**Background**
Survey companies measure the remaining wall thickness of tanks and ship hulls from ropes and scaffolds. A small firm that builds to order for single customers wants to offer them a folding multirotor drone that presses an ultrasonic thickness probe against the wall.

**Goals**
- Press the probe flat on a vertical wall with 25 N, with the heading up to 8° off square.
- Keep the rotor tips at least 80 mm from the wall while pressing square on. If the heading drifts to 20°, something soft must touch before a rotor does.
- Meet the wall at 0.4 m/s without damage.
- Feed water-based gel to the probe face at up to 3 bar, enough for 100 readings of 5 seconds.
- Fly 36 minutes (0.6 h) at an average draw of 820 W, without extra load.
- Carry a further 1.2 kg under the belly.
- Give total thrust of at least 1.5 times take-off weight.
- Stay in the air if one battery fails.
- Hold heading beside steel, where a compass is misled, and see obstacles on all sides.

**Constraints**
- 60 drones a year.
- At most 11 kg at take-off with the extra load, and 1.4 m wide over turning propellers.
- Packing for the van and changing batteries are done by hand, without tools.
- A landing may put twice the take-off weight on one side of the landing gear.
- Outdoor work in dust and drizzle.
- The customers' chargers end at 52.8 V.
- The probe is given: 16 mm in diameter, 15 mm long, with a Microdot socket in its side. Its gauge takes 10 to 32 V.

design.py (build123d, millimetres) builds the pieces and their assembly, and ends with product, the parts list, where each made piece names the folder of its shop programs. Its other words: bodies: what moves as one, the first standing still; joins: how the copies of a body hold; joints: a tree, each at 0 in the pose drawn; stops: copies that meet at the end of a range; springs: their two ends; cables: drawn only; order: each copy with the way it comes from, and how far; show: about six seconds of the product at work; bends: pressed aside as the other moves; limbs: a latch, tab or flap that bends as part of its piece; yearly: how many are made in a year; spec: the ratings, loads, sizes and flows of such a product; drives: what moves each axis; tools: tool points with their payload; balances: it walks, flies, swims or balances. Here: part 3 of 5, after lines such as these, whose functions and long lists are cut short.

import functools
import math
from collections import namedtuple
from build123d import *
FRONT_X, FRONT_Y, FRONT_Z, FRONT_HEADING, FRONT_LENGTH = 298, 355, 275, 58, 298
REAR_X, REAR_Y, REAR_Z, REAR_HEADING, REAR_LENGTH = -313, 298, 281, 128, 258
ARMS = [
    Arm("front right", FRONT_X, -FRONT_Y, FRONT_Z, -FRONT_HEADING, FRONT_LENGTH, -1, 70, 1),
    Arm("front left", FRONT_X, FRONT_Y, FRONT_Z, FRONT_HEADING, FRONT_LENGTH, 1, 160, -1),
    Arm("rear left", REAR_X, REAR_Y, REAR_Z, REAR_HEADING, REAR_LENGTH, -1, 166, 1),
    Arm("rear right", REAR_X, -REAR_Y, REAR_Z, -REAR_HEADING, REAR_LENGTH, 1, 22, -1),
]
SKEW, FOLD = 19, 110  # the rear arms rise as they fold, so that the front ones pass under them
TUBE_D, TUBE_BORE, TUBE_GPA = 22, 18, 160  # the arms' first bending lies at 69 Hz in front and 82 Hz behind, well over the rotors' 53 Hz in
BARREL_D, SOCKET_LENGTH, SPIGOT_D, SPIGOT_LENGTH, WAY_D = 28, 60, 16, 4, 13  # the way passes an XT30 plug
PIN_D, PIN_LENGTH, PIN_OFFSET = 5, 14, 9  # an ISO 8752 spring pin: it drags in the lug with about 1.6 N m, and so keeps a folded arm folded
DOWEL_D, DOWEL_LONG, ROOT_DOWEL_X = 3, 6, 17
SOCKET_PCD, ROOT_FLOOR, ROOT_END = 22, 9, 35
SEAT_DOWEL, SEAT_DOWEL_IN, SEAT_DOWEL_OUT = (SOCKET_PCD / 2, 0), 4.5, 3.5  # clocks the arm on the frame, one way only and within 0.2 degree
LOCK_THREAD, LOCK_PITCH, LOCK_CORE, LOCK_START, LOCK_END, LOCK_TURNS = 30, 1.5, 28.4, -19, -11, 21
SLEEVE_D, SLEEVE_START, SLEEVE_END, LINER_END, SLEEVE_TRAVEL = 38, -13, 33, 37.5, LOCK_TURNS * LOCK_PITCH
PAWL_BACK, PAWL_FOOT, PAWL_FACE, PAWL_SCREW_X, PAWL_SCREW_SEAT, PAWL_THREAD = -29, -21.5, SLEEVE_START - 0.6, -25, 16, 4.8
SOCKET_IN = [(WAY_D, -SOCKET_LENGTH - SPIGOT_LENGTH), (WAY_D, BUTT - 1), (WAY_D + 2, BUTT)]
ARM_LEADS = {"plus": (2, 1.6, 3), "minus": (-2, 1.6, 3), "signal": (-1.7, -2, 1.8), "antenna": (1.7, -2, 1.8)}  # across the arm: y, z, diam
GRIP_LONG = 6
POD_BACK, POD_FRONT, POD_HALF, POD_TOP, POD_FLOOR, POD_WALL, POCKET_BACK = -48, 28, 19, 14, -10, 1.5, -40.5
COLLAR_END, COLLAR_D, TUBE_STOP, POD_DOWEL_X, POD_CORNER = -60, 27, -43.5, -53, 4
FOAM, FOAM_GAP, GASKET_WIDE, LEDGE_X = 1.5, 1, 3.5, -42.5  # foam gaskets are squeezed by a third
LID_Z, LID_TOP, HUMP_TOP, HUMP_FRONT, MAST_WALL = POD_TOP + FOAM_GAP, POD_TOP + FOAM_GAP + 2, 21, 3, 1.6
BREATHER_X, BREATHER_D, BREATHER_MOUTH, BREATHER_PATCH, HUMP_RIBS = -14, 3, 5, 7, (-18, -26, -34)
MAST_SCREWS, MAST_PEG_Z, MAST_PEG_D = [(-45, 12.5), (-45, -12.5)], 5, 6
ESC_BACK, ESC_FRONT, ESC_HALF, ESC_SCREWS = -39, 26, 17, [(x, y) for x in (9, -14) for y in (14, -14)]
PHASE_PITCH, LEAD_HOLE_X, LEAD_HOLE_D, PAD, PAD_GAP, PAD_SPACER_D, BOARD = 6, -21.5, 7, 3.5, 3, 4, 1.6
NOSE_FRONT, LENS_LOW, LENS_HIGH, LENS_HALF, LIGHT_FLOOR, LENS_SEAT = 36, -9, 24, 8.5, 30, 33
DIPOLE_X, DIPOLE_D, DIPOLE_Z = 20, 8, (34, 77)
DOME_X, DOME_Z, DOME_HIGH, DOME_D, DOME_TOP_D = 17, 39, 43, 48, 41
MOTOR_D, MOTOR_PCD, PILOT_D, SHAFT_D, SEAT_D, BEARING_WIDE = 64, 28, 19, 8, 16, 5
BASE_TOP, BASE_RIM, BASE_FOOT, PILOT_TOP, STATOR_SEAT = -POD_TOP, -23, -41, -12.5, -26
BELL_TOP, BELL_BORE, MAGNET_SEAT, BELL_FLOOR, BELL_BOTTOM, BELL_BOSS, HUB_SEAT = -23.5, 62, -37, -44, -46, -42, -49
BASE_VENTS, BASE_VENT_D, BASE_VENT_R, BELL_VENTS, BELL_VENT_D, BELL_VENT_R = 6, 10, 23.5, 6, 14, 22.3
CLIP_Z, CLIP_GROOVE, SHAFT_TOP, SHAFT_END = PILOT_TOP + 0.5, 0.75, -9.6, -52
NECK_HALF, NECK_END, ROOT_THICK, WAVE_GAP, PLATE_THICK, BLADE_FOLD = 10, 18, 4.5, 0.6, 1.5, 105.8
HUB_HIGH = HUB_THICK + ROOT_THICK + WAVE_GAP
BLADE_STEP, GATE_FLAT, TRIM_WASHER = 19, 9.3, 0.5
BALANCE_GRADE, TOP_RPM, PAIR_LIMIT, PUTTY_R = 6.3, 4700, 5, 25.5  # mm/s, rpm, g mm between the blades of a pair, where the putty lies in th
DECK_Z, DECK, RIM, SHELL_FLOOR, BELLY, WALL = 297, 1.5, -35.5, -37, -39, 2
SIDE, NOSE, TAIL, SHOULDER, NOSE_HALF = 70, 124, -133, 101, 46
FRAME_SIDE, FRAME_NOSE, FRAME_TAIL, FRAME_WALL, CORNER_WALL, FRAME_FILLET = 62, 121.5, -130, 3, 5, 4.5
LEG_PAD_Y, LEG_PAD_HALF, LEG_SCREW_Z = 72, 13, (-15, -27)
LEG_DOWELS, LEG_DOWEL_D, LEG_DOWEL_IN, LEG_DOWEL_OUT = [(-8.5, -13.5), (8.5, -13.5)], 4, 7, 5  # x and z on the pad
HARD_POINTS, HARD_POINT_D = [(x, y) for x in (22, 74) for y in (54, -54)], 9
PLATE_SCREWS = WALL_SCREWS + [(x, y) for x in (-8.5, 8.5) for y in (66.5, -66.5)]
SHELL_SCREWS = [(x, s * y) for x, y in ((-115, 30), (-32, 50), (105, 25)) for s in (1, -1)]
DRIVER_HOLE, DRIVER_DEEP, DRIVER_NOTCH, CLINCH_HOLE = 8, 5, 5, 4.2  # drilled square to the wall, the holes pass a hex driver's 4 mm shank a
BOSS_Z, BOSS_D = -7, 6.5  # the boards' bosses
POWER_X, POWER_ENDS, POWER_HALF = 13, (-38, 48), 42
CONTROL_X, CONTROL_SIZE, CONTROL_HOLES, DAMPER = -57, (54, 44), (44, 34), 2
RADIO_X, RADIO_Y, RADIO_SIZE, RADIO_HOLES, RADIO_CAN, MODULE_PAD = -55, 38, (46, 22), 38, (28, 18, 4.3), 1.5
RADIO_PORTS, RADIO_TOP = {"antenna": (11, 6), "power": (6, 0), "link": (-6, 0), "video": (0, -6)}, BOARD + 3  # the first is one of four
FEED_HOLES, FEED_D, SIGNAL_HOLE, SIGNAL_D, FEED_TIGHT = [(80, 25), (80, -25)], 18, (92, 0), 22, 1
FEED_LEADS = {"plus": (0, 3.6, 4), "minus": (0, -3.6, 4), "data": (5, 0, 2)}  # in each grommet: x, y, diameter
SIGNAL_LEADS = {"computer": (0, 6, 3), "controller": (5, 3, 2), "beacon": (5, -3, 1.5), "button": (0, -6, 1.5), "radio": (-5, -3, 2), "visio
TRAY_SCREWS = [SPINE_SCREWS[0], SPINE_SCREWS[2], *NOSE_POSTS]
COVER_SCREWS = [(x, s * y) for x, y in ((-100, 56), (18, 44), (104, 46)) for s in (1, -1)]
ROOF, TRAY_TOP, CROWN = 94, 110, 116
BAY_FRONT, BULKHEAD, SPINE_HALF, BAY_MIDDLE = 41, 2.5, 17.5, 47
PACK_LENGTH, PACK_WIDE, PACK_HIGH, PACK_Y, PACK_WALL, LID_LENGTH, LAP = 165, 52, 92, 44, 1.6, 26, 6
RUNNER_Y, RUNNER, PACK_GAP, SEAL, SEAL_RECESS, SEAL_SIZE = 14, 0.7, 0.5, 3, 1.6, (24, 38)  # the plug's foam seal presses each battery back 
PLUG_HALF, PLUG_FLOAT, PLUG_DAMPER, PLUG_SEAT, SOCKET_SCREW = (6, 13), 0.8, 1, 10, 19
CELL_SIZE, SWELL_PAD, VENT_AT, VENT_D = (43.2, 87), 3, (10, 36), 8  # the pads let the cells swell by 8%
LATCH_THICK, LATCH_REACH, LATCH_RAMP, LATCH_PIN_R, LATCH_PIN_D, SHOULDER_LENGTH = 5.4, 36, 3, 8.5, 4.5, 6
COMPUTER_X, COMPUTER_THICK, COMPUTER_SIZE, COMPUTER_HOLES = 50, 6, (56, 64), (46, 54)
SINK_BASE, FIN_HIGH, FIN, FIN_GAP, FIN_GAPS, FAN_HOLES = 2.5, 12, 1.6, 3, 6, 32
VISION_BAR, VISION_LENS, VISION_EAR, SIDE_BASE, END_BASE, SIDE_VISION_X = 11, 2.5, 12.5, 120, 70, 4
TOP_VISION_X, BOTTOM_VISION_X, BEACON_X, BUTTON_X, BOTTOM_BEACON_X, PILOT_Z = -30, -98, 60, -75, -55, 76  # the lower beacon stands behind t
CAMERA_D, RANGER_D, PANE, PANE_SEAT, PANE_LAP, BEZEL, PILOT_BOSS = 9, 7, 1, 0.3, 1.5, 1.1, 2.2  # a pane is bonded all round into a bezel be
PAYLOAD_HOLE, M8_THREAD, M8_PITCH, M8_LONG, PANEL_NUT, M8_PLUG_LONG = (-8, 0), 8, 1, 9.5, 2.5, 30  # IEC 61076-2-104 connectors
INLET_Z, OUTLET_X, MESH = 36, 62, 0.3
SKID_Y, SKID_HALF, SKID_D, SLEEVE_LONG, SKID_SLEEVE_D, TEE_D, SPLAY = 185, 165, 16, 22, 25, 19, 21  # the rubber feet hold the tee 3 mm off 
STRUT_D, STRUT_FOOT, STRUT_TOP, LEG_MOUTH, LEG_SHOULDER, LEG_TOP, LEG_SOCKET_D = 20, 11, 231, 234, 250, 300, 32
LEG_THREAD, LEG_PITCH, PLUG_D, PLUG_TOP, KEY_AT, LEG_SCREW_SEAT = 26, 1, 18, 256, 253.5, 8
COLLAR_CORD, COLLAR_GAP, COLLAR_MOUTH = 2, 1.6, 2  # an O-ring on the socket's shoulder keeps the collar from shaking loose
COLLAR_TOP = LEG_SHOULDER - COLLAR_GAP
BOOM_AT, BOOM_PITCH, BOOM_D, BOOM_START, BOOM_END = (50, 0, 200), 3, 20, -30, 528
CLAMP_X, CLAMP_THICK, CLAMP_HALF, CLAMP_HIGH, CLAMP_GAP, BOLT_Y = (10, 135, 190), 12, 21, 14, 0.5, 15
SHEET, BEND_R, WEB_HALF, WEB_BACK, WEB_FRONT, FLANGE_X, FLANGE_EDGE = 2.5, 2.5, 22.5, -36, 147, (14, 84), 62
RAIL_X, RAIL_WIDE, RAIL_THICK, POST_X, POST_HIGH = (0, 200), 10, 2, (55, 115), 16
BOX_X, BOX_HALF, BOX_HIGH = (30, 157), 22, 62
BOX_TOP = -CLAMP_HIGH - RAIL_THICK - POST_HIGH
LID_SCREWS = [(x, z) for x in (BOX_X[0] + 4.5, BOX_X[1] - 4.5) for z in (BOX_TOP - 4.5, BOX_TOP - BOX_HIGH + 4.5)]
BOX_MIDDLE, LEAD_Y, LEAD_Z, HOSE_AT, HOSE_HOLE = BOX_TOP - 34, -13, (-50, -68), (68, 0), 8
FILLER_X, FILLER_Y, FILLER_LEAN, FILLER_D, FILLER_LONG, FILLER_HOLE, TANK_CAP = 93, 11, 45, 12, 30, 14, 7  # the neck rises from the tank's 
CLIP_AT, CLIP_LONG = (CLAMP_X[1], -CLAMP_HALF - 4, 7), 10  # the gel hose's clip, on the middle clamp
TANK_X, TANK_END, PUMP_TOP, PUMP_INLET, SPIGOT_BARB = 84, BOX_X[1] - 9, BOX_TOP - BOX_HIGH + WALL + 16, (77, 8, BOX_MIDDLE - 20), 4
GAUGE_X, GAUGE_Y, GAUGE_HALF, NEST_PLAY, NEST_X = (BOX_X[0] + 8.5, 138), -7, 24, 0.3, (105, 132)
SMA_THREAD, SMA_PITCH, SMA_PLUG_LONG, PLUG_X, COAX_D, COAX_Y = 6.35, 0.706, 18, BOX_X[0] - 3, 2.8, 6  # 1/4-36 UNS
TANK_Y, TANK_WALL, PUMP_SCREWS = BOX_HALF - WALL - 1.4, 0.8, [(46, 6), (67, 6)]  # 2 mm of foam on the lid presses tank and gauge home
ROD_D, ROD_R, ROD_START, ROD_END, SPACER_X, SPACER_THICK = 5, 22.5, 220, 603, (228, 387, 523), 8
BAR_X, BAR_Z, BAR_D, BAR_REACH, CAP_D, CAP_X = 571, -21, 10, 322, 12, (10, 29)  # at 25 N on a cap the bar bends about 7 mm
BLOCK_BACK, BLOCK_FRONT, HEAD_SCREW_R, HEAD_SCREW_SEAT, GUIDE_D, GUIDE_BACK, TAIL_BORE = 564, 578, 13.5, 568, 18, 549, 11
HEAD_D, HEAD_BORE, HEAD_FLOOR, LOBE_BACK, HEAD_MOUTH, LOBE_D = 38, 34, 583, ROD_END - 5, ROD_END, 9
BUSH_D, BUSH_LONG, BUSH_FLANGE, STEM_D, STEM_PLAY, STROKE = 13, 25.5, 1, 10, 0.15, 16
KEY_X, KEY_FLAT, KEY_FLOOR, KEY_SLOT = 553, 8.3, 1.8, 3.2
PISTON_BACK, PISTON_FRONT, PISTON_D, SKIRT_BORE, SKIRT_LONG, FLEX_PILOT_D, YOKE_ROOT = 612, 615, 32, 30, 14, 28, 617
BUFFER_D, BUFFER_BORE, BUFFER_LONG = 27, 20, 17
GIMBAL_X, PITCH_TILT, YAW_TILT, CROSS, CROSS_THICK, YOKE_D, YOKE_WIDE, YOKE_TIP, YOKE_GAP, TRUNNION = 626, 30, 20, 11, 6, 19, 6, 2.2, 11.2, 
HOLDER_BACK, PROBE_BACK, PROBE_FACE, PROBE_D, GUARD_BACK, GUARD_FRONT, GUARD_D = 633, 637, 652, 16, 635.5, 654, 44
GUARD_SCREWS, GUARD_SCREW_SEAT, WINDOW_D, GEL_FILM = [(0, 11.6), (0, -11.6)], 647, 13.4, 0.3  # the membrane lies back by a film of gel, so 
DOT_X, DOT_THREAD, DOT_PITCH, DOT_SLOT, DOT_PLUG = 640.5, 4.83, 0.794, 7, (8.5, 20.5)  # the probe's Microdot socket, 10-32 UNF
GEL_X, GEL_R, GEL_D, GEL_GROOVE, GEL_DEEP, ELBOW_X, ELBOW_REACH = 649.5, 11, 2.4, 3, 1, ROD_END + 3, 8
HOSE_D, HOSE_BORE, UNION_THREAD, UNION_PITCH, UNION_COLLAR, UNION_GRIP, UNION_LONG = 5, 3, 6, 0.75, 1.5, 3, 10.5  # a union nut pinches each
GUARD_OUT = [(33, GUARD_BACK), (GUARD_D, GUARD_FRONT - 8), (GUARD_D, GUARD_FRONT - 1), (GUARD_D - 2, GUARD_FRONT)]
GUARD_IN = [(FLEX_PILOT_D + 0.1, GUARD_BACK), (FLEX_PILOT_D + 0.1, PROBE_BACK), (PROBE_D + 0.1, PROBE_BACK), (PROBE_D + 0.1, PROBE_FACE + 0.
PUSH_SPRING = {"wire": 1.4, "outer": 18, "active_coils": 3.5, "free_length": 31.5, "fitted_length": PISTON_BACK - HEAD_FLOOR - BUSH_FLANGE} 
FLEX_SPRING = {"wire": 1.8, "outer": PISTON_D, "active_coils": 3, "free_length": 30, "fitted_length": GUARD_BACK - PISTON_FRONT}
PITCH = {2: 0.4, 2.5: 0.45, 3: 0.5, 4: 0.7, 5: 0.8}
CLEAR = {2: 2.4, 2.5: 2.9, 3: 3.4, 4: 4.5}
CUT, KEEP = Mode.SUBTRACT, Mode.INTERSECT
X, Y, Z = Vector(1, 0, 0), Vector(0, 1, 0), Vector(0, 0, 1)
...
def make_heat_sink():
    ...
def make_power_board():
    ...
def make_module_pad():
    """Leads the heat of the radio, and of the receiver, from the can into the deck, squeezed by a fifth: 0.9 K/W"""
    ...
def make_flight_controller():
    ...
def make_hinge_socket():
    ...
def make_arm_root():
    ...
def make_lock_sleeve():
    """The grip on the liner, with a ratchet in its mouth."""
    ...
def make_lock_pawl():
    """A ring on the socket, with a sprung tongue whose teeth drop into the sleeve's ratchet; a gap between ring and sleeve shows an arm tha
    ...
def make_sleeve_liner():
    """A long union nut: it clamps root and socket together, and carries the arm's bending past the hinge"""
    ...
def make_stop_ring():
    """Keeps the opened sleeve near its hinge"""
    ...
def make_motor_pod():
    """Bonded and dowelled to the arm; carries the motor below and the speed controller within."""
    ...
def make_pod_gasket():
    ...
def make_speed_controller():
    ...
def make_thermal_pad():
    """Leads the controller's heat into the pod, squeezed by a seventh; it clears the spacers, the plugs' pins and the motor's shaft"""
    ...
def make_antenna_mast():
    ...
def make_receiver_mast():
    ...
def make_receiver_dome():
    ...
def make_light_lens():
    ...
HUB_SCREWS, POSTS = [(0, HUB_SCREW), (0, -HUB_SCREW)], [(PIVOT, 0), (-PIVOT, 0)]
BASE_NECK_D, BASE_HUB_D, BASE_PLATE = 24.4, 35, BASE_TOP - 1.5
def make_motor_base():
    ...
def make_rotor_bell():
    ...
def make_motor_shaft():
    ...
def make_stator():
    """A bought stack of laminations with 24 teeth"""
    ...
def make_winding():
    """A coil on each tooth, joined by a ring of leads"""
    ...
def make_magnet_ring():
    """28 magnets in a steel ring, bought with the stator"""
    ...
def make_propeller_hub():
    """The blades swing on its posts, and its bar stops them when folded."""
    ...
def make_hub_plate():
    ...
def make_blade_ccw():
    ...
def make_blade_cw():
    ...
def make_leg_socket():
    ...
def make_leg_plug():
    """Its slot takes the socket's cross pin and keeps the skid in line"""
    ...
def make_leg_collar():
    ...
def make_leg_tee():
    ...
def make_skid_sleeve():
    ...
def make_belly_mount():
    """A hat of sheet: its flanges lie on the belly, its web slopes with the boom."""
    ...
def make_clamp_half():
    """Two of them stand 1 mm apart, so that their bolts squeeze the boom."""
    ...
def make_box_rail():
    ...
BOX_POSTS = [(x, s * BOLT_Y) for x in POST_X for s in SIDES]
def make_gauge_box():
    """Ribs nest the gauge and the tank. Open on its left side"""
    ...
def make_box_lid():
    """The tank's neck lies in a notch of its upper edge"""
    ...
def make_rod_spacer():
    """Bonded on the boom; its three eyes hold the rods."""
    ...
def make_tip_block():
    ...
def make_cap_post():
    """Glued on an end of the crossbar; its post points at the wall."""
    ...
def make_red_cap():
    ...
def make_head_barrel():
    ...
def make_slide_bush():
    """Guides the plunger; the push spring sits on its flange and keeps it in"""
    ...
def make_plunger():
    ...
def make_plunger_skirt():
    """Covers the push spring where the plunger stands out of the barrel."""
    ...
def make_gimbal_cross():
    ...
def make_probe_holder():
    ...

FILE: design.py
def make_probe_guard():
    """Squares the probe on the wall, and holds probe and membrane. The gel comes in at its left side, and a groove leads it over the membrane and out at the right."""
    with BuildPart() as guard:
        turned(GUARD_OUT, GUARD_IN, Axis.X)
        holes(across(GUARD_SCREWS, GUARD_BACK), X, CLEAR[2.5], GUARD_FRONT - GUARD_BACK)
        holes(across(GUARD_SCREWS, GUARD_SCREW_SEAT), X, 5, GUARD_FRONT - GUARD_SCREW_SEAT)
        block(GUARD_BACK, DOT_X + DOT_SLOT / 2, 0, GUARD_D, -DOT_SLOT / 2, DOT_SLOT / 2, mode=CUT)
        with BuildSketch() as groove:
            SlotCenterPoint((-GEL_R, 0), (GEL_R, 0), GEL_GROOVE)
        slab(groove.sketch, GUARD_FRONT - GEL_DEEP, GUARD_FRONT, Plane.YZ, CUT)
        holes([(GUARD_FRONT, GEL_R, 0)], -X, GEL_D, GUARD_FRONT - GEL_X)
        holes([(GEL_X, GUARD_D / 2, 0)], -Y, 4, 6)
        holes([(GEL_X, GUARD_D / 2, 0)], -Y, 4 - PITCH[4], GUARD_D / 2 - GEL_R + 1)
    return guard.part


def coil(spring):
    with BuildPart() as body:
        tube(spring["outer"], spring["outer"] - 2 * spring["wire"], 0, spring["fitted_length"])
    return body.part


def make_push_spring():
    return coil(PUSH_SPRING)


def make_flex_spring():
    return coil(FLEX_SPRING)


# ======================================================================== Bought parts
HEADS = {"ISO4762": {2: (3.8, 2), 2.5: (4.5, 2.5), 3: (5.5, 3), 4: (7, 4)}, "ISO7380": {2.5: (4.7, 1.4), 3: (5.7, 1.65), 4: (7.6, 2.2)},
         "TAPPING": {2.2: (4.2, 1.8), 2.9: (5.5, 2.4)}}


@functools.cache
def make_screw(kind, d, length):
    with BuildPart() as screw:
        if kind == "ISO10642":
            turned([(d, -length), (d, -0.62 * d), (2.24 * d, 0)])
            high = 0
        else:
            wide, high = HEADS[kind][d]
            tip = [(0.2 * d, -length), (d, 0.8 * d - length)] if kind == "TAPPING" else [(d, -length)]
            crown = [(wide, high)] if kind == "ISO4762" else [(wide, 0.2 * high), (0.85 * wide, 0.6 * high), (0.55 * wide, high)]
            turned([*tip, (d, 0), (wide, 0), *crown])
        with BuildSketch(Plane.XY.offset(high)):
            RegularPolygon(0.36 * d, 6)
        extrude(amount=-0.4 * d, mode=CUT)
    return screw.part


@functools.cache
def make_ring(d, bore, high, low=0):
    """Washers, spacers, inserts, dowels and lengths of tube."""
    with BuildPart() as ring:
        tube(d, bore, low, low + high)
    return ring.part


def make_bearing_ring(inner):
    with BuildPart() as ring:
        if inner:
            turned([(10.6, 0), (10.6, 1.8), (9.8, 1.8), (9.8, 3.2), (10.6, 3.2), (10.6, BEARING_WIDE)], [(SHAFT_D, 0), (SHAFT_D, BEARING_WIDE)])
        else:
            turned([(SEAT_D, 0), (SEAT_D, BEARING_WIDE)], [(11, 0), (11, 1.83), (9.9, 1.83), (9.9, 3.17), (11, 3.17), (11, BEARING_WIDE)])
    return ring.part


def make_lock_nut():
    with BuildPart() as nut:
        with BuildSketch():
            RegularPolygon(2.75, 6, major_radius=False)
        extrude(amount=2.4)
        pegs([(0, 0, 2.4)], Z, 5.2, 1.6)
        holes([(0, 0, 0)], Z, 3, 4)
    return nut.part


def make_o_ring(bore, cord):
    with BuildPart() as ring:
        Torus((bore + cord) / 2, cord / 2)
    return ring.part


def make_e_clip():
    with BuildPart() as clip:
        tube(12, 6, 0, 0.7)
        block(0, 7, -2.6, 2.6, 0, 0.7, mode=CUT)
    return clip.part


def make_grommet(hole, bore, grip, lip):
    with BuildPart() as grommet:
        turned([(hole + 3, -lip), (hole + 3, 0), (hole, 0), (hole, grip), (hole + 3, grip), (hole + 3, grip + lip)], [(bore, -lip), (bore, grip + lip)])
    return grommet.part


def make_lead_grommet(hole, grip, leads, lips=(1, 1), tight=0.2):
    """A rubber seal with a tight hole for each lead, slit to the rim, so that it goes over leads that have their plugs on."""
    with BuildPart() as grommet:
        tube(hole + tight, 0, 0, grip)
        for lip, start in zip(lips, (-lips[0], grip)):
            if lip:
                tube(hole + tight + 1.4, 0, start, start + lip)
        for x, y, d in leads:
            holes([(x, y, -lips[0])], Z, d - 0.2, grip + sum(lips))
            with Locations(Location((x, y, grip / 2), (0, 0, math.degrees(math.atan2(y, x))))):
                Box(hole, 0.1, 2 * grip + 2 * sum(lips), align=(Align.MIN, Align.CENTER, Align.CENTER), mode=CUT)
    return grommet.part


def make_clinch_nut():
    with BuildPart() as nut:
        turned([(CLINCH_HOLE, -0.9), (CLINCH_HOLE, 0), (6.3, 0), (6.3, 1.5)], [(3, -0.9), (3, 1.5)])
    return nut.part


def make_panel_nut():
    with BuildPart() as nut:
        with BuildSketch():
            RegularPolygon(5, 6, major_radius=False)
            Circle(M8_THREAD / 2, mode=CUT)
        extrude(amount=PANEL_NUT)
    return nut.part


def make_payload_socket():
    with BuildPart() as socket:
        turned([(M8_THREAD, -M8_LONG), (M8_THREAD, 0), (12, 0), (12, 3), (7, 3), (7, 6)])
    return socket.part


def make_cable_plug(thread_d, d, length):
    """A coupling nut, a body and a boot."""
    with BuildPart() as plug:
        turned([(d, 0), (d, 0.3 * length), (d - 1, 0.3 * length), (d - 1, 0.7 * length), (0.55 * d, length)], [(thread_d, 0), (thread_d, 5), (0, 5), (0, length)])
    return plug.part


def make_mesh(wide, high):
    with BuildPart() as mesh:
        block(-wide / 2, wide / 2, -high / 2, high / 2, 0, MESH, 2)
    return mesh.part


def make_arm_tube(length, root_dowels):
    """Bought cut and drilled, with a hole for a left and for a right root's dowel."""
    with BuildPart() as spar:
        tube(TUBE_D, TUBE_BORE, ROOT_FLOOR, length + TUBE_STOP, Axis.X)
        for s in SIDES:
            holes([(ROOT_DOWEL_X, 0, 0)], way(Rot(X=-s * root_dowels), s * Y), DOWEL_D + 0.02, TUBE_D)
        holes([(length + POD_DOWEL_X, -TUBE_D, 0)], Y, DOWEL_D + 0.02, 2 * TUBE_D)
    return spar.part


def make_snap_bush(hole, bore, grip):
    with BuildPart() as bush:
        turned([(hole, -grip), (hole, 0), (hole + 0.8, 0), (hole + 0.8, 0.8)], [(bore, -grip), (bore, 0.8)])
    return bush.part


def make_shoulder_screw():
    with BuildPart() as screw:
        turned([(5, -9.5), (5, 0), (6, 0), (6, SHOULDER_LENGTH), (10, SHOULDER_LENGTH), (10, SHOULDER_LENGTH + 4.5)])
        with BuildSketch(Plane.XY.offset(SHOULDER_LENGTH + 4.5)):
            RegularPolygon(1.5, 6, major_radius=False)
        extrude(amount=-2.5, mode=CUT)
    return screw.part


def make_vision_module(base, upright=False):
    half = VISION_BAR / 2
    with BuildPart() as module:
        Box(base + VISION_BAR, VISION_BAR, VISION_BAR)
        for x, d in vision_windows(base):
            look = Z if upright else Y
            pegs([X * x + look * half], look, d, VISION_LENS)
            holes([X * x + look * VISION_IN], -look, d - 2, 1)
        for x, y in vision_ears(base):
            block(x - 3, x + 3, y - 3, 0, -1, 1, 1)
        holes(level(vision_ears(base), -1), Z, CLEAR[2], 2)
    return module.part


def make_pilot_camera():
    with BuildPart() as camera:
        block(-10, 10, -10, 10, -10, 0, 2)
        block(-19, 19, -3.5, 3.5, -2, 0, 3)
        turned([(12, 0), (12, 10), (9, 11)])
        holes(level(PILOT_EARS, 0), -Z, CLEAR[2], 2)
    return camera.part


def make_panel_unit(proud):
    """Beacon or push button: a flange behind the wall and a neck through it."""
    with BuildPart() as unit:
        turned([(16, -5), (16, 0), (12, 0), (12, WALL + proud / 2), (8, WALL + proud)])
    return unit.part


def make_cell_stack():
    """Twelve pouch cells, face to face."""
    back, wide, high = 3 - PACK_LENGTH, CELL_SIZE[0] / 2, CELL_SIZE[1] / 2
    with BuildPart() as stack:
        slab(oblong(-wide, wide, -high, high, 2.5), back, -LID_LENGTH - LAP - 0.2, Plane.YZ)
        slab(oblong(-wide, wide, 1 - high, high - 1, 2), back, -18, Plane.YZ)
        with Locations((-18, 0, 0)), GridLocations(0, wide / 6, 1, 11):
            Box(6, 0.6, 2 * high, mode=CUT)
    return stack.part


def blade_plan(play=0):
    return oblong(-3 - play, 3 + play, -10 - play, 10 + play)


def make_battery_manager():
    with BuildPart() as manager:
        block(-8, -WALL, -21, 21, -26, 26)
        block(-WALL, -0.2, -PLUG_HALF[0], PLUG_HALF[0], -PLUG_HALF[1], PLUG_HALF[1])
        slab(blade_plan(0.3), -6.6, 0, Plane.YZ, CUT)
        loft([Plane.YZ.offset(-1.2) * blade_plan(0.3), Plane.YZ.offset(-0.2) * blade_plan(1.3)], mode=CUT)
    return manager.part


def make_battery_plug():
    """It floats on two rubber dampers, so that the battery's weight stays on rail and guide pins."""
    with BuildPart() as plug:
        block(PACK_GAP, PLUG_SEAT, -PLUG_HALF[0], PLUG_HALF[0], -PLUG_HALF[1], PLUG_HALF[1])
        slab(blade_plan(), -5.8, PACK_GAP, Plane.YZ)
        chamfer(plug.edges().group_by(Axis.X)[0], 1)
        block(PLUG_SEAT, PLUG_SEAT + 2, -PLUG_HALF[0], PLUG_HALF[0], -SOCKET_SCREW - 5, SOCKET_SCREW + 5)
        holes([(PLUG_SEAT, 0, s * SOCKET_SCREW) for s in SIDES], X, 5, 2)
    return plug.part


def make_computer():
    with BuildPart() as computer:
        block(-COMPUTER_SIZE[0] / 2, COMPUTER_SIZE[0] / 2, -COMPUTER_SIZE[1] / 2, COMPUTER_SIZE[1] / 2 + 8, 0, COMPUTER_THICK, 3)
        holes(level(corners(COMPUTER_HOLES), 0), Z, CLEAR[3], COMPUTER_THICK)
    return computer.part


def make_fan():
    with BuildPart() as fan:
        block(-20, 20, -20, 20, 0, 10, 3)
        holes([(0, 0, 0)], Z, 38, 10)
        holes(level(corners((FAN_HOLES, FAN_HOLES)), 0), Z, CLEAR[3], 10)
        pegs([(0, 0, 0)], Z, 18, 9)
        Box(39, 2, 1.2, align=(Align.CENTER, Align.CENTER, Align.MIN))
        with Locations((0, 0, 5.5)), PolarLocations(13, 7):
            Box(10, 7, 0.8, rotation=(35, 0, 0))
    return fan.part


def make_radio_module():
    """Its can faces the deck, and its sockets the belly."""
    with BuildPart() as module:
        block(-RADIO_SIZE[0] / 2, RADIO_SIZE[0] / 2, -RADIO_SIZE[1] / 2, RADIO_SIZE[1] / 2, 0, BOARD, 2)
        block(-RADIO_CAN[0] / 2, RADIO_CAN[0] / 2, -RADIO_CAN[1] / 2, RADIO_CAN[1] / 2, -RADIO_CAN[2], 0, 1)
        pegs(level(corners([2 * v for v in RADIO_PORTS["antenna"]]), BOARD), Z, 2.6, RADIO_TOP - BOARD)
        for x, y in (RADIO_PORTS[name] for name in ("power", "link", "video")):
            block(x - 3, x + 3, y - 2, y + 2, BOARD, RADIO_TOP)
        holes([(s * RADIO_HOLES / 2, 0, 0) for s in SIDES], Z, 2.7, BOARD)
    return module.part


def make_pod_light():
    with BuildPart() as light:
        block(0, 1.2, -6, 6, 0, 29)
        for z in (5, 14.5, 24):
            block(1.2, 2.5, -2.5, 2.5, z - 2.5, z + 2.5)
    return light.part

def make_gauge():
    with BuildPart() as gauge:
        block(*GAUGE_X, WALL - BOX_HALF, GAUGE_Y, BOX_MIDDLE - GAUGE_HALF, BOX_MIDDLE + GAUGE_HALF, 1)
        for z, d in zip(LEAD_Z, (M8_THREAD, SMA_THREAD)):  # its sockets stand through the box's wall
            pegs([(GAUGE_X[0], LEAD_Y, z)], -X, d + 3, GAUGE_X[0] - BOX_X[0] - WALL)
            pegs([(BOX_X[0] + WALL, LEAD_Y, z)], -X, d, M8_LONG)
    return gauge.part


def spigot(place):
    """A short barb for the suction hose."""
    with BuildPart() as barb:
        turned([(3.4, 0), (3.4, 1.5), (4, 1.5), (3.2, SPIGOT_BARB)])
    add(place * barb.part)


def make_gel_tank():
    pick_up = TANK_END - TANK_X - 5  # it reaches to the front, which is lowest at work
    with BuildPart() as tank:
        for less, mode in ((0, Mode.ADD), (TANK_WALL, CUT)):
            block(TANK_X + less, TANK_END - less, GAUGE_Y + less, TANK_Y - less, BOX_MIDDLE - GAUGE_HALF + less, BOX_MIDDLE + GAUGE_HALF - less, 4 - less, mode)
            pegs([at(FILLER, 0, 0, -FILLER_D / 2 - less)], way(FILLER, Z), FILLER_D - 2 * less, FILLER_LONG + FILLER_D / 2 + less, mode)
        pegs([(TANK_X, *PUMP_INLET[1:])], X, 4, pick_up)
        spigot(facing((TANK_X, *PUMP_INLET[1:]), -X))
        holes([(TANK_X - SPIGOT_BARB, *PUMP_INLET[1:])], X, GEL_D, pick_up + SPIGOT_BARB)
    return tank.part


def make_tank_cap():
    with BuildPart() as cap:
        turned([(FILLER_D + 3, 1 - TANK_CAP), (FILLER_D + 3, 0.5), (FILLER_D + 2, 1)], [(FILLER_D, 1 - TANK_CAP), (FILLER_D, 0), (0, 0)])
        pegs([(0, 0, 1)], Z, 5, 1.5)  # air inlet valve
    return cap.part


def make_tank_pad():
    with BuildPart() as pad:
        block(TANK_X + 12, TANK_END - 12, BOX_HALF - WALL - 2, BOX_HALF - WALL, BOX_MIDDLE - 10, BOX_MIDDLE + 10)
    return pad.part


def hose_end(place=Pos()):
    """A collar, the union nut's thread and a barb."""
    neck = UNION_COLLAR + UNION_GRIP
    with BuildPart() as end:
        turned([(UNION_THREAD + 1, 0), (UNION_THREAD + 1, UNION_COLLAR), (UNION_THREAD, UNION_COLLAR), (UNION_THREAD, neck),
                (HOSE_BORE, neck), (HOSE_BORE, neck + 2), (HOSE_BORE + 0.6, neck + 2), (HOSE_BORE - 0.2, UNION_LONG)], [(GEL_D, 0), (GEL_D, UNION_LONG)])
    add(place * end.part)


def make_hose_nut():
    neck = UNION_COLLAR + UNION_GRIP + 0.5
    with BuildPart() as nut:
        turned([(7.5, UNION_COLLAR), (7.5, UNION_LONG - 1), (6.5, UNION_LONG)], [(UNION_THREAD, UNION_COLLAR), (UNION_THREAD, neck), (HOSE_D, neck + 0.5), (HOSE_D, UNION_LONG)])
    return nut.part


def make_hose_clip():
    """A self-adhesive foot and a slit ring, along x; the foot lies toward +y."""
    foot = -CLAMP_HALF - CLIP_AT[1]
    with BuildPart() as clip:
        block(-CLIP_LONG / 2, CLIP_LONG / 2, foot - 1.2, foot, -5, 5)
        tube(HOSE_D + 2.4, HOSE_D, -2.5, 2.5, Axis.X)
        block(-2.5, 2.5, -HOSE_D, 0, -1.5, 1.5, mode=CUT)
    return clip.part


def make_hose_nipple():
    with BuildPart() as nipple:
        tube(2.9, GEL_D, -8, 0)
        hose_end()
    return nipple.part


def make_hose_elbow():
    bend = ELBOW_X - ROD_END
    with BuildPart() as elbow:
        turned([(2.9, -8), (2.9, 0), (ROD_D, 0), (ROD_D, 5.5)], axis=Axis.X)
        pegs([(bend, 0, 0)], Y, 4, ELBOW_REACH)
        hose_end(facing((bend, ELBOW_REACH, 0), Y))
        holes([(-8, 0, 0)], X, GEL_D, 12)
        holes([(bend, 0, 0)], Y, GEL_D - 0.1, ELBOW_REACH)
    return elbow.part


def make_hose_barb():
    with BuildPart() as fitting:
        tube(4, GEL_D, -4.5, 0)
        hose_end()
    return fitting.part


def make_gel_pump():
    with BuildPart() as pump:
        block(40, PUMP_INLET[0] - SPIGOT_BARB, -6, 18, PUMP_TOP - 16, PUMP_TOP, 4)
        pegs([(52, 6, PUMP_TOP)], Z, 20, 26)
        spigot(facing(Vector(PUMP_INLET) - X * SPIGOT_BARB, X))
        hose_end(HOSE_ENDS[0])
        holes(level(PUMP_SCREWS, PUMP_TOP - 16), Z, 3, 8)
    return pump.part


def make_probe():
    with BuildPart() as probe:
        turned([(PROBE_D, PROBE_BACK), (PROBE_D, PROBE_FACE)], axis=Axis.X)
        pegs([(DOT_X, 0, 0)], Y, DOT_THREAD, DOT_PLUG[0] + 4)
    return probe.part


def make_membrane():
    with BuildPart() as membrane:
        turned([(PROBE_D, PROBE_FACE), (PROBE_D, PROBE_FACE + 0.6), (13, PROBE_FACE + 0.6), (13, GUARD_FRONT - GEL_FILM)], axis=Axis.X)
    return membrane.part


# ======================================================================== Assembly
def seated(frame, points, direction):
    """Places for fasteners at points of a frame, heads that way."""
    return [frame * facing(p, direction) for p in points]


HINGES, PODS, HUBS = ([frame(arm) for arm in ARMS] for frame in (hinge_frame, pod_frame, hub_frame))
BLADES = [(arm, blade_frame(arm, k)) for arm in ARMS for k in (0, 1)]
LEGS, PACKS = [leg_frame(s) for s in SIDES], [pack_frame(s) for s in SIDES]
ALONG = Rot(Y=90)  # lays a part's z along x
DOWN = Rot(X=180)
AHEAD, ASTERN = (Plane((0, 0, 0), x_dir=s * Y, z_dir=s * X).location for s in (1, -1))
BEARINGS = [pod * Pos(0, 0, z) for pod in PODS for z in (PILOT_TOP - BEARING_WIDE, BASE_FOOT)]
VISIONS = [(p, SIDE_BASE) for p in SIDE_VISIONS] + [(p, END_BASE) for p in (*END_VISIONS, TOP_VISION, BOTTOM_VISION)]
POWER, CONTROL = BODY * Pos(POWER_X, 0, BOSS_Z) * DOWN, BODY * Pos(CONTROL_X, 0, BOSS_Z - DAMPER) * DOWN
RADIO, RECEIVER = (BODY * Pos(RADIO_X, s * RADIO_Y, BOSS_Z) * DOWN for s in SIDES)
SINK = BODY * COMPUTER * Pos(0, 0, COMPUTER_THICK)
FAN = SINK * Pos(0, 0, SINK_BASE + FIN_HIGH)
CAP_POSTS = [BOOM * Location((BAR_X, s * (BAR_REACH - 3), BAR_Z), (90 - 90 * s, 0, 0)) for s in SIDES]
BOLTS = [(x, s * BOLT_Y) for x in CLAMP_X for s in SIDES]
TRUNNIONS = [BOOM * facing(X * GIMBAL_X + s * along * (YOKE_D / 2 - 6.2), s * along) for along in (Y, Z) for s in SIDES]

M8_MOUTHS = [BODY * Pos(*PAYLOAD_HOLE, RIM) * DOWN, BOOM * facing((BOX_X[0] + WALL, LEAD_Y, LEAD_Z[0]), -X)]  # at the shoulders of the payload lead's two sockets
M8_PLUG_AT = BOX_X[0] + WALL - PLUG_X
FILLER = Plane((FILLER_X, FILLER_Y, BOX_MIDDLE + GAUGE_HALF), x_dir=X, z_dir=way(Rot(X=-FILLER_LEAN), Z)).location  # where the neck leaves the tank's top
HOSE_ENDS = [facing((*HOSE_AT, PUMP_TOP), Z), facing((ROD_START, 0, ROD_R), -X), facing((ELBOW_X, ELBOW_REACH, ROD_R), Y), facing((GEL_X, GUARD_D / 2, 0), Y)]
PANES = {name: [(host, BODY * place * Pos(0, 0, PANE_SEAT)) for host, windows in WINDOWS.items() for place, d in windows if d == lens]
         for name, lens in (("Camera window", CAMERA_D), ("Ranger window", RANGER_D))}


def copies(shape, places):
    return [place * shape for place in places]


def carbon(d, bore, start, end):
    return make_ring(d, bore, end - start, start)


if __name__ == "__main__":
    assembly = Compound(children=[
        BODY * make_centre_frame(),  # Centre frame-1
        BODY * Pos(0, 0, SHELL_FLOOR) * make_belly_plate(),  # Belly plate-1
        *copies(make_screw("ISO7380", 3, 8), seated(BODY, level(PLATE_SCREWS, SHELL_FLOOR), -Z)),  # Plate screw
        *copies(make_clinch_nut(), [BODY * Pos(*p, RIM) for p in SHELL_SCREWS]),  # Plate nut
        *copies(make_ring(DRIVER_HOLE + 0.2, 0, FRAME_WALL + 1, -1), [BODY * facing(p, inward) for p, inward in driver_holes()]),  # Blanking plug
        *copies(make_lead_grommet(FEED_D, DECK, FEED_LEADS.values(), tight=FEED_TIGHT), [BODY * Pos(*p, -DECK) for p in FEED_HOLES]),  # Feed grommet
        BODY * Pos(*SIGNAL_HOLE, -DECK) * make_lead_grommet(SIGNAL_D, DECK, SIGNAL_LEADS.values(), tight=FEED_TIGHT),  # Signal grommet-1
        BODY * make_bottom_shell(),  # Bottom shell-1
        BODY * make_battery_bay(),  # Battery bay-1
        BODY * make_nose_shell(),  # Nose shell-1
        BODY * Pos(NOSE - WALL, 0, INLET_Z) * ASTERN * make_mesh(58, 44),  # Inlet mesh-1
        *copies(make_mesh(30, 68), [BODY * Location((OUTLET_X, s * (SIDE - WALL), BAY_MIDDLE + 2), (90 * s, 0, 0)) for s in SIDES]),  # Outlet mesh
        BODY * make_top_tray(),  # Top tray-1
        BODY * make_top_cover(),  # Top cover-1
        BODY * Pos(0, 0, TRAY_TOP - FOAM) * make_cover_gasket(),  # Cover gasket-1
        *copies(make_screw("ISO7380", 3, 6), seated(BODY, level(SHELL_SCREWS, BELLY), -Z)),  # Shell screw
        *copies(make_screw("TAPPING", 2.9, 9.5), seated(BODY, level(DECK_SCREWS, -DECK), -Z)),  # Deck screw
        *copies(make_screw("TAPPING", 2.9, 9.5), seated(BODY, level(TRAY_SCREWS, ROOF + WALL), Z)),  # Tray screw
        *copies(make_screw("TAPPING", 2.9, 9.5), seated(BODY, level(COVER_SCREWS, TRAY_TOP + WALL), Z)),  # Cover screw
        *copies(make_battery_case(), PACKS),  # Battery case
        *copies(make_battery_lid(), PACKS),  # Battery lid
        *copies(make_cell_stack(), PACKS),  # Cell stack
        *copies(make_swell_pad(), [pack * Location((0, s * CELL_SIZE[0] / 2, 0), (-90 * s, 0, 0)) for pack in PACKS for s in SIDES]),  # Swell pad
        *copies(make_ring(VENT_D + 4, 0, 0.2), [pack * facing((0.5 - PACK_LENGTH, *VENT_AT), -X) for pack in PACKS]),  # Vent membrane
        *copies(make_battery_manager(), PACKS),  # Battery manager
        *copies(make_battery_plug(), PACKS),  # Battery plug
        *copies(make_grommet(5, 3, 2, PLUG_DAMPER), [p for pack in PACKS for p in seated(pack, [(PLUG_SEAT, 0, s * SOCKET_SCREW) for s in SIDES], X)]),  # Plug damper
        *copies(make_screw("TAPPING", 2.9, 9.5), [p for pack in PACKS for p in seated(pack, [(PLUG_SEAT + 2 + PLUG_DAMPER, 0, s * SOCKET_SCREW) for s in SIDES], X)]),  # Plug screw
        *copies(make_plug_seal(), [pack * Pos(PACK_GAP + SEAL_RECESS - SEAL, 0, 0) * AHEAD for pack in PACKS]),  # Plug seal
        BODY * LATCH * make_battery_latch(),  # Battery latch-1
        BODY * LATCH * make_ring(6, 5, 8, -8),  # Latch insert-1
        BODY * LATCH * Pos(0, 0, LATCH_THICK) * make_ring(12, 6.4, 0.5),  # Latch washer-1
        BODY * LATCH * make_shoulder_screw(),  # Latch screw-1
        POWER * make_power_board(),  # Power board-1
        CONTROL * make_flight_controller(),  # Flight controller-1
        *copies(make_grommet(4.3, 2.6, BOARD, DAMPER), [CONTROL * Pos(*p) for p in corners(CONTROL_HOLES)]),  # Damper
        *copies(make_screw("ISO4762", 2.5, 12), seated(CONTROL, level(corners(CONTROL_HOLES), BOARD + DAMPER), Z)),  # Damper screw
        RADIO * make_radio_module(),  # Radio-1
        RECEIVER * make_radio_module(),  # Satellite receiver-1
        *copies(make_module_pad(), [BODY * Pos(RADIO_X, s * RADIO_Y, -DECK - MODULE_PAD) for s in SIDES]),  # Module pad
        *copies(make_screw("ISO4762", 2.5, 8), seated(BODY, level(POWER_SCREWS + RADIO_SCREWS, BOSS_Z - BOARD), -Z)),  # Board screw
        BODY * COMPUTER * make_computer(),  # Computer-1
        SINK * make_heat_sink(),  # Heat sink-1
        *copies(make_screw("TAPPING", 2.9, 16), seated(SINK, level(corners(COMPUTER_HOLES), SINK_BASE), Z)),  # Computer screw
        FAN * make_fan(),  # Fan-1
        *copies(make_screw("ISO4762", 3, 16), seated(FAN, level(corners((FAN_HOLES, FAN_HOLES)), 10), Z)),  # Fan screw
        BODY * PILOT_CAMERA * make_pilot_camera(),  # Pilot camera-1
        *copies(make_screw("TAPPING", 2.2, 6.5), seated(BODY * PILOT_CAMERA, level(PILOT_EARS, -2), -Z)),  # Camera screw
        *copies(make_vision_module(SIDE_BASE), [BODY * p for p in SIDE_VISIONS]),  # Side vision module
        *copies(make_vision_module(END_BASE), [BODY * p for p in END_VISIONS]),  # End vision module
        *copies(make_vision_module(END_BASE, True), [BODY * TOP_VISION, BODY * BOTTOM_VISION]),  # Upright vision module
        *copies(make_screw("TAPPING", 2.2, 6.5), seated(BODY, [at(p, *ear, 0) + Z for p, base in VISIONS for ear in vision_ears(base)], Z)),  # Vision screw
        *copies(make_camera_window(), [place for _, place in PANES["Camera window"]]),  # Camera window
        *copies(make_ranger_window(), [place for _, place in PANES["Ranger window"]]),  # Ranger window
        *copies(make_panel_unit(4), [BODY * Pos(BEACON_X, 0, CROWN - WALL), BODY * Pos(BOTTOM_BEACON_X, 0, SHELL_FLOOR) * DOWN]),  # Beacon
        BODY * Pos(BUTTON_X, 0, CROWN - WALL) * make_panel_unit(1),  # Power button-1
        BODY * Pos(*PAYLOAD_HOLE, RIM) * make_payload_socket(),  # Payload socket-1
        *copies(make_panel_nut(), [p * Pos(0, 0, wall) for p, wall in zip(M8_MOUTHS, (RIM - SHELL_FLOOR, WALL))]),  # Panel nut
        *copies(make_cable_plug(M8_THREAD, 10, M8_PLUG_LONG), [p * Pos(0, 0, M8_PLUG_AT) for p in M8_MOUTHS]),  # Payload plug
        *copies(make_hinge_socket(), HINGES),  # Hinge socket
        *copies(make_screw("ISO4762", 3, 12), [p for h in HINGES for p in seated(h, across(SOCKET_SCREWS, -SOCKET_LENGTH - CORNER_WALL), -X)]),  # Socket screw
        *copies(make_ring(PIN_D + 0.03, PIN_D - 2, PIN_LENGTH), [h * Pos(0, PIN_OFFSET, -PIN_LENGTH / 2) for h in HINGES]),  # Hinge pin
        *copies(make_arm_root(), HINGES),  # Arm root
        *copies(make_ring(DOWEL_D, 0, DOWEL_LONG), [h * facing((ROOT_DOWEL_X, 0.4 - BARREL_D / 2, 0), Y) for h in HINGES]),  # Root dowel
        *copies(make_ring(DOWEL_D, 0, SEAT_DOWEL_IN + SEAT_DOWEL_OUT), [h * facing((-SOCKET_LENGTH - SEAT_DOWEL_OUT, *SEAT_DOWEL), X) for h in HINGES]),  # Socket dowel
        *copies(make_lock_pawl(), HINGES),  # Lock pawl
        *copies(make_screw("ISO7380", 2.5, 6), [h * facing((PAWL_SCREW_X, 0, s * PAWL_SCREW_SEAT), s * Z) for h in HINGES for s in SIDES]),  # Pawl screw
        *copies(make_lock_sleeve(), HINGES),  # Lock sleeve
        *copies(make_sleeve_liner(), HINGES),  # Sleeve liner
        *copies(make_stop_ring(), [h * Pos(LINER_END + SLEEVE_TRAVEL, 0, 0) for h in HINGES]),  # Stop ring
        *copies(make_arm_tube(FRONT_LENGTH, 0), [arm_frame(arm) for arm in ARMS[:2]]),  # Front arm tube
        *copies(make_arm_tube(REAR_LENGTH, SKEW), [arm_frame(arm) for arm in ARMS[2:]]),  # Rear arm tube
        *copies(make_lead_grommet(WAY_D, GRIP_LONG, ARM_LEADS.values(), (1.2, 0)),
                [p for arm in ARMS for p in (arm_frame(arm) * Pos(SOCKET_IN[0][1], 0, 0) * AHEAD, pod_frame(arm) * Pos(POCKET_BACK, 0, 0) * ASTERN)]),  # Cable clamp
        *copies(make_motor_pod(), PODS),  # Motor pod
        *copies(make_ring(BREATHER_PATCH, 0, 0.2), [pod * facing((BREATHER_X, s * (POD_HALF - POD_WALL), 0), -s * Y) for pod in PODS for s in SIDES]),  # Pod vent
        *copies(make_snap_bush(LEAD_HOLE_D, 5.6, POD_FLOOR + POD_TOP), [pod * Pos(LEAD_HOLE_X, 0, POD_FLOOR) for pod in PODS]),  # Lead bush
        *copies(make_snap_bush(BASE_VENT_D, 8.8, BASE_TOP - BASE_PLATE), [pod * facing((-BASE_VENT_R, 0, BASE_PLATE), -Z) for pod in PODS]),  # Motor lead bush
        *copies(make_ring(DOWEL_D, 0, DOWEL_LONG), [pod * facing((POD_DOWEL_X, s * (COLLAR_D / 2 - 0.2), 0), -s * Y) for pod in PODS for s in SIDES]),  # Pod dowel
        *copies(make_thermal_pad(), [pod * Pos(0, 0, POD_FLOOR) for pod in PODS]),  # Thermal pad
        *copies(make_ring(PAD_SPACER_D, 2.2, PAD_GAP), [pod * Pos(*p, POD_FLOOR) for pod in PODS for p in ESC_SCREWS]),  # Controller spacer
        *copies(make_speed_controller(), [pod * Pos(0, 0, POD_FLOOR + PAD_GAP) for pod in PODS]),  # Speed controller
        *copies(make_screw("ISO4762", 2, 8), [p for pod in PODS for p in seated(pod, level(ESC_SCREWS, POD_FLOOR + PAD_GAP + BOARD), Z)]),  # Controller screw
        *copies(make_antenna_mast(), PODS[:2]),  # Antenna mast
        *copies(make_ring(DIPOLE_D, 0, DIPOLE_Z[1] - DIPOLE_Z[0]), [pod * Pos(DIPOLE_X, 0, DIPOLE_Z[0]) for pod in PODS[:2]]),  # Radio antenna
        *copies(make_receiver_mast(), PODS[2:]),  # Receiver mast
        *copies(make_ring(28, 0, 34), [pod * Pos(DOME_X, 0, DOME_Z) for pod in PODS[2:]]),  # Satellite antenna
        *copies(make_receiver_dome(), [pod * Pos(DOME_X, 0, DOME_Z) for pod in PODS[2:]]),  # Receiver dome
        *copies(make_pod_gasket(), [pod * Pos(0, 0, LID_Z - FOAM) for pod in PODS]),  # Pod gasket
        *copies(make_screw("ISO7380", 2.5, 12), [p for pod in PODS for p in seated(pod, level(MAST_SCREWS, HUMP_TOP), Z)]),  # Mast screw
        *copies(make_pod_light(), [pod * Pos(LIGHT_FLOOR, 0, LENS_LOW + 2) for pod in PODS]),  # Pod light
        *copies(make_light_lens(), [pod * Pos(LENS_SEAT, 0, LENS_LOW) for pod in PODS[:2]]),  # Red lens
        *copies(make_light_lens(), [pod * Pos(LENS_SEAT, 0, LENS_LOW) for pod in PODS[2:]]),  # Status lens
        *copies(make_motor_base(), PODS),  # Motor base
        *copies(make_screw("ISO10642", 3, 10), [p for pod in PODS for p in seated(pod, level(MOTOR_SCREWS, POD_FLOOR - 0.04), Z)]),  # Motor screw
        *copies(make_stator(), [pod * Pos(0, 0, STATOR_SEAT) for pod in PODS]),  # Motor stator
        *copies(make_winding(), [pod * Pos(0, 0, STATOR_SEAT) for pod in PODS]),  # Motor winding
        *copies(make_bearing_ring(False), BEARINGS),  # Bearing outer ring
        *copies(make_bearing_ring(True), BEARINGS),  # Bearing inner ring
        *copies(make_rotor_bell(), [hub * Pos(0, 0, -HUB_SEAT) for hub in HUBS]),  # Rotor bell
        *copies(make_magnet_ring(), [pod * Pos(0, 0, MAGNET_SEAT) for pod in PODS]),  # Motor rotor
        *copies(make_ring(5, 0, 2), [hub * Pos(*ring_of(PUTTY_R, [180 / BELL_VENTS])[0], BELL_FLOOR - HUB_SEAT) for hub in HUBS]),  # Balancing putty
        *copies(make_motor_shaft(), PODS),  # Motor shaft
        *copies(make_ring(10, SHAFT_D + 0.1, CLIP_Z - PILOT_TOP), [pod * Pos(0, 0, PILOT_TOP) for pod in PODS]),  # Shaft washer
        *copies(make_e_clip(), [pod * Pos(0, 0, CLIP_Z) for pod in PODS]),  # Shaft clip
        *copies(make_propeller_hub(), HUBS),  # Propeller hub
        *copies(make_blade_ccw(), [place for arm, place in BLADES if arm.sense > 0]),  # Blade CCW
        *copies(make_blade_cw(), [place for arm, place in BLADES if arm.sense < 0]),  # Blade CW
        *copies(make_ring(12, 6.4, 0.5), [place * Pos(0, 0, -ROOT_THICK / 2 - WAVE_GAP) for _, place in BLADES]),  # Blade washer
        *copies(make_hub_plate(), [hub * Pos(0, 0, -HUB_HIGH - PLATE_THICK) for hub in HUBS]),  # Hub plate
        *copies(make_ring(7, 3.2, TRIM_WASHER), [p for hub in HUBS for p in seated(hub, level(POSTS, -HUB_HIGH - PLATE_THICK), -Z)]),  # Trim washer
        *copies(make_screw("ISO7380", 3, 8), [p for hub in HUBS for p in seated(hub, level(POSTS, -HUB_HIGH - PLATE_THICK - TRIM_WASHER), -Z)]),  # Blade screw
        *copies(make_screw("ISO7380", 3, 16), [p for hub in HUBS for p in seated(hub, level(HUB_SCREWS, -HUB_HIGH - PLATE_THICK), -Z)]),  # Hub screw
        *copies(make_leg_socket(), LEGS),  # Leg socket
        *copies(make_screw("ISO4762", 4, 16), [leg * LEG_FLAT * facing((0, LEG_SCREW_SEAT, z), Y) for leg in LEGS for z in LEG_SCREW_Z]),  # Leg screw
        *copies(make_ring(LEG_DOWEL_D, 0, LEG_DOWEL_IN + LEG_DOWEL_OUT), [BODY * facing((x, s * (LEG_PAD_Y - LEG_DOWEL_IN), z), s * Y) for s in SIDES for x, z in LEG_DOWELS]),  # Leg dowel
        *copies(make_ring(DOWEL_D, 0, 30), [leg * Pos(-15, 0, KEY_AT) * ALONG for leg in LEGS]),  # Leg key
        *copies(make_o_ring(LEG_THREAD, COLLAR_CORD), [leg * Pos(0, 0, COLLAR_TOP + COLLAR_GAP / 2) for leg in LEGS]),  # Collar ring
        *copies(make_leg_plug(), LEGS),  # Leg plug
        *copies(make_leg_collar(), LEGS),  # Leg collar
        *copies(carbon(STRUT_D, STRUT_D - 2, STRUT_FOOT, STRUT_TOP), LEGS),  # Leg strut
        *copies(make_leg_tee(), LEGS),  # Leg tee
        *copies(carbon(SKID_D, SKID_D - 2, 3 - SKID_HALF, SKID_HALF - 3), [leg * ALONG for leg in LEGS]),  # Skid tube
        *copies(make_skid_sleeve(), [leg * facing((s * (SKID_HALF - SLEEVE_LONG), 0, 0), s * X) for leg in LEGS for s in SIDES]),  # Skid sleeve
        BOOM * make_belly_mount(),  # Belly mount-1
        *copies(make_screw("ISO7380", 4, 10), seated(BODY, level(HARD_POINTS, BELLY - SHEET), -Z)),  # Mount screw
        *copies(make_clamp_half(), [BOOM * Location((x, 0, 0), (turn, 0, 0)) for turn in (0, 180) for x in CLAMP_X]),  # Clamp half
        *copies(make_screw("ISO4762", 3, 40), seated(BOOM, level(BOLTS[:4], CLAMP_HIGH + SHEET), Z)),  # Clamp bolt
        *copies(make_screw("ISO4762", 3, 35), seated(BOOM, level(BOLTS[4:], CLAMP_HIGH), Z)),  # Short clamp bolt

        *copies(make_lock_nut(), seated(BOOM, level(BOLTS, -CLAMP_HIGH - RAIL_THICK), -Z)),  # Clamp nut
        *copies(make_box_rail(), [BOOM * Pos(0, s * BOLT_Y, -CLAMP_HIGH - RAIL_THICK) for s in SIDES]),  # Box rail
        *copies(make_ring(6, 3.2, POST_HIGH), [BOOM * Pos(*p, BOX_TOP) for p in BOX_POSTS]),  # Box spacer
        *copies(make_screw("ISO4762", 3, 25), seated(BOOM, level(BOX_POSTS, -CLAMP_HIGH), Z)),  # Box screw
        *copies(make_ring(4, 3, 5, -5), [BOOM * Pos(*p, BOX_TOP) for p in BOX_POSTS]),  # Box insert
        BOOM * make_gauge_box(),  # Gauge box-1
        BOOM * make_box_lid(),  # Box lid-1
        *copies(make_screw("TAPPING", 2.9, 9.5), seated(BOOM, [(x, BOX_HALF, z) for x, z in LID_SCREWS], Y)),  # Lid screw
        BOOM * make_gauge(),  # Thickness gauge-1
        BOOM * facing((PLUG_X, LEAD_Y, LEAD_Z[1]), -X) * make_cable_plug(SMA_THREAD, 9, SMA_PLUG_LONG),  # Gauge plug-1
        BOOM * make_gel_tank(),  # Gel tank-1
        BOOM * FILLER * Pos(0, 0, FILLER_LONG) * make_tank_cap(),  # Tank cap-1
        BOOM * FILLER * make_ring(FILLER_D + 3, FILLER_D, 12, 5),  # Neck seal-1
        BOOM * Pos(*HOSE_AT, BOX_TOP - WALL) * make_grommet(HOSE_HOLE, HOSE_D, WALL, 1),  # Hose grommet-1
        BOOM * Pos(*CLIP_AT) * make_hose_clip(),  # Hose clip-1
        *copies(make_hose_nut(), [BOOM * end for end in HOSE_ENDS]),  # Hose nut
        BOOM * make_tank_pad(),  # Tank pad-1
        BOOM * make_gel_pump(),  # Gel pump-1
        *copies(make_screw("ISO7380", 3, 8), seated(BOOM, level(PUMP_SCREWS, BOX_TOP - BOX_HIGH), -Z)),  # Pump screw
        BOOM * ALONG * carbon(BOOM_D, BOOM_D - 2, BOOM_START, BOOM_END),  # Boom tube-1
        *copies(make_lead_grommet(BOOM_D - 2, GRIP_LONG, [(COAX_Y, 0, COAX_D)], (1.2, 0)), [BOOM * Pos(BOOM_START, 0, 0) * AHEAD, BOOM * Pos(BOOM_END, 0, 0) * AHEAD * DOWN]),  # Boom grommet
        *copies(carbon(ROD_D, 3, ROD_START, ROD_END), [BOOM * Pos(0, *p) * ALONG for p in RODS]),  # Boom rod
        BOOM * HOSE_ENDS[1] * make_hose_nipple(),  # Hose nipple-1
        BOOM * Pos(ROD_END, 0, ROD_R) * make_hose_elbow(),  # Hose elbow-1
        *copies(make_rod_spacer(), [BOOM * Pos(x, 0, 0) for x in SPACER_X]),  # Rod spacer
        BOOM * make_tip_block(),  # Tip block-1
        BOOM * facing((BAR_X, 0, BAR_Z), Y) * carbon(BAR_D, BAR_D - 2, -BAR_REACH, BAR_REACH),  # Crossbar-1
        *copies(make_cap_post(), CAP_POSTS),  # Cap post
        *copies(make_red_cap(), [p * Pos(CAP_X[0], 0, 0) * ALONG for p in CAP_POSTS]),  # Red cap
        BOOM * make_head_barrel(),  # Head barrel-1
        *copies(make_screw("ISO4762", 2.5, 14), seated(BOOM, across(HEAD_SCREWS, HEAD_SCREW_SEAT), -X)),  # Head screw
        BOOM * Pos(HEAD_FLOOR, 0, 0) * make_slide_bush(),  # Slide bush-1
        BOOM * Pos(HEAD_FLOOR + BUSH_FLANGE, 0, 0) * ALONG * make_push_spring(),  # Push spring-1
        BOOM * Pos(HEAD_FLOOR, 0, 0) * ALONG * make_ring(BUFFER_D, BUFFER_BORE, BUFFER_LONG),  # Buffer-1
        BOOM * make_plunger(),  # Plunger-1
        BOOM * Pos(PISTON_FRONT - 1 - SKIRT_LONG, 0, 0) * make_plunger_skirt(),  # Plunger skirt-1
        BOOM * facing((KEY_X, 0, -KEY_FLAT), -Z) * make_screw("ISO4762", 3, 6),  # Key screw-1
        BOOM * Pos(GIMBAL_X, 0, 0) * make_gimbal_cross(),  # Gimbal cross-1
        *copies(make_ring(TRUNNION, 0, 6), TRUNNIONS),  # Gimbal pin
        BOOM * make_probe_holder(),  # Probe holder-1
        BOOM * Pos(PISTON_FRONT, 0, 0) * ALONG * make_flex_spring(),  # Flex spring-1
        BOOM * make_probe(),  # Probe-1
        BOOM * make_membrane(),  # Membrane-1
        BOOM * make_probe_guard(),  # Probe guard-1
        *copies(make_screw("ISO4762", 2.5, 14), seated(BOOM, across(GUARD_SCREWS, GUARD_SCREW_SEAT), X)),  # Guard screw
        BOOM * facing((DOT_X, DOT_PLUG[0], 0), Y) * make_cable_plug(DOT_THREAD, 6, DOT_PLUG[1] - DOT_PLUG[0]),  # Probe plug-1
        BOOM * HOSE_ENDS[3] * make_hose_barb(),  # Hose barb-1
    ])


# ======================================================================== Product
SHELL, BLACK, CARBON, ANODISED, BRIGHT = "#2b2d32 plastic", "#141518 plastic", "#1e1f22 plastic", "#101114 anodised", "aluminium"
ALLOY, NYLON, GREY_ANODISED = "aluminium 6061-T6", "PA12", "#2b2d32 anodised"


def made(name, material, finish, **more):
    return {name: {"folder": name.lower().replace(" ", "_"), "material": material, "finish": finish, **more}}


def unit(name, bought, material, finish, grams, **more):
    return {name: {"bought": bought, "material": material, "finish": finish, "grams": grams, **more}}


def carbon_tube(name, d, bore, length, work=""):
    return unit(name, f"carbon fibre tube {d} x {bore}, {length} long{work}", "carbon fibre", CARBON, round(math.pi / 4 * (d * d - bore * bore) * length * 1.55e-3, 1))


def wave_washer(name, size):
    return unit(name, f"wave spring washer {size}", "stainless spring steel 301", "stainless steel", 0.1)


def screws(bought, *names):
    return {name: {"bought": bought, "finish": "blackened steel"} for name in names}


def thread(male, d, pitch, along, start, end, through=(0, 0, 0)):
    return [{"male": male, "d": d, "pitch": pitch, "from": along * start + through, "to": along * end + through}]


def union(male=True, along=Z, through=(0, 0, 0)):
    return thread(male, UNION_THREAD, UNION_PITCH, along, UNION_COLLAR, UNION_COLLAR + UNION_GRIP, through)


def rubber(name, bought, grams):
    return unit(name, bought, "rubber EPDM", "black rubber", grams)


def of(name, k=0, each=1):
    """The copies of a piece that belong to the k-th arm, leg or battery."""
    return [f"{name}-{k * each + n + 1}" for n in range(each)]


def one(name, k=0):
    return f"{name}-{k + 1}"


def fore_or_aft(k, front, rear):
    return one(front, k) if k < 2 else one(rear, k - 2)


def blade_of(k, n):
    return one("Blade CCW" if ARMS[k].sense > 0 else "Blade CW", k // 2 * 2 + n)


MOTOR_KIT = "frameless outrunner motor 56 x 10, 24 slots, 28 poles, 130 rpm/V, 52.8 V 18 A"
FRICTION_WASHER = "6.4 x 12 x 0.2, free height 1.4, 40 N/mm"
VISION_KIT = "stereo camera with infrared ranger, 5 V 1 W, base"
pieces = {
    **made("Centre frame", ALLOY, ANODISED), **made("Bottom shell", NYLON, SHELL), **made("Battery bay", NYLON, SHELL), **made("Nose shell", NYLON, SHELL),
    **made("Top tray", NYLON, SHELL), **made("Top cover", NYLON, SHELL), **made("Battery latch", NYLON, SHELL),
    **made("Battery case", NYLON, "#151a26 plastic"), **made("Battery lid", NYLON, SHELL), **made("Heat sink", ALLOY, ANODISED),
    **made("Power board", "FR4", "green"), **made("Flight controller", "FR4", "green"), **made("Speed controller", "FR4", "green"),
    **made("Hinge socket", ALLOY, ANODISED, threads=thread(True, LOCK_THREAD, LOCK_PITCH, X, LOCK_END, LOCK_START)),
    **made("Arm root", ALLOY, ANODISED), **made("Lock sleeve", NYLON, BLACK), **made("Lock pawl", NYLON, BLACK), **made("Stop ring", NYLON, BLACK),
    **made("Sleeve liner", "aluminium 7075-T6", ANODISED, threads=thread(False, LOCK_THREAD, LOCK_PITCH, X, LOCK_START, LOCK_END + 0.5)),
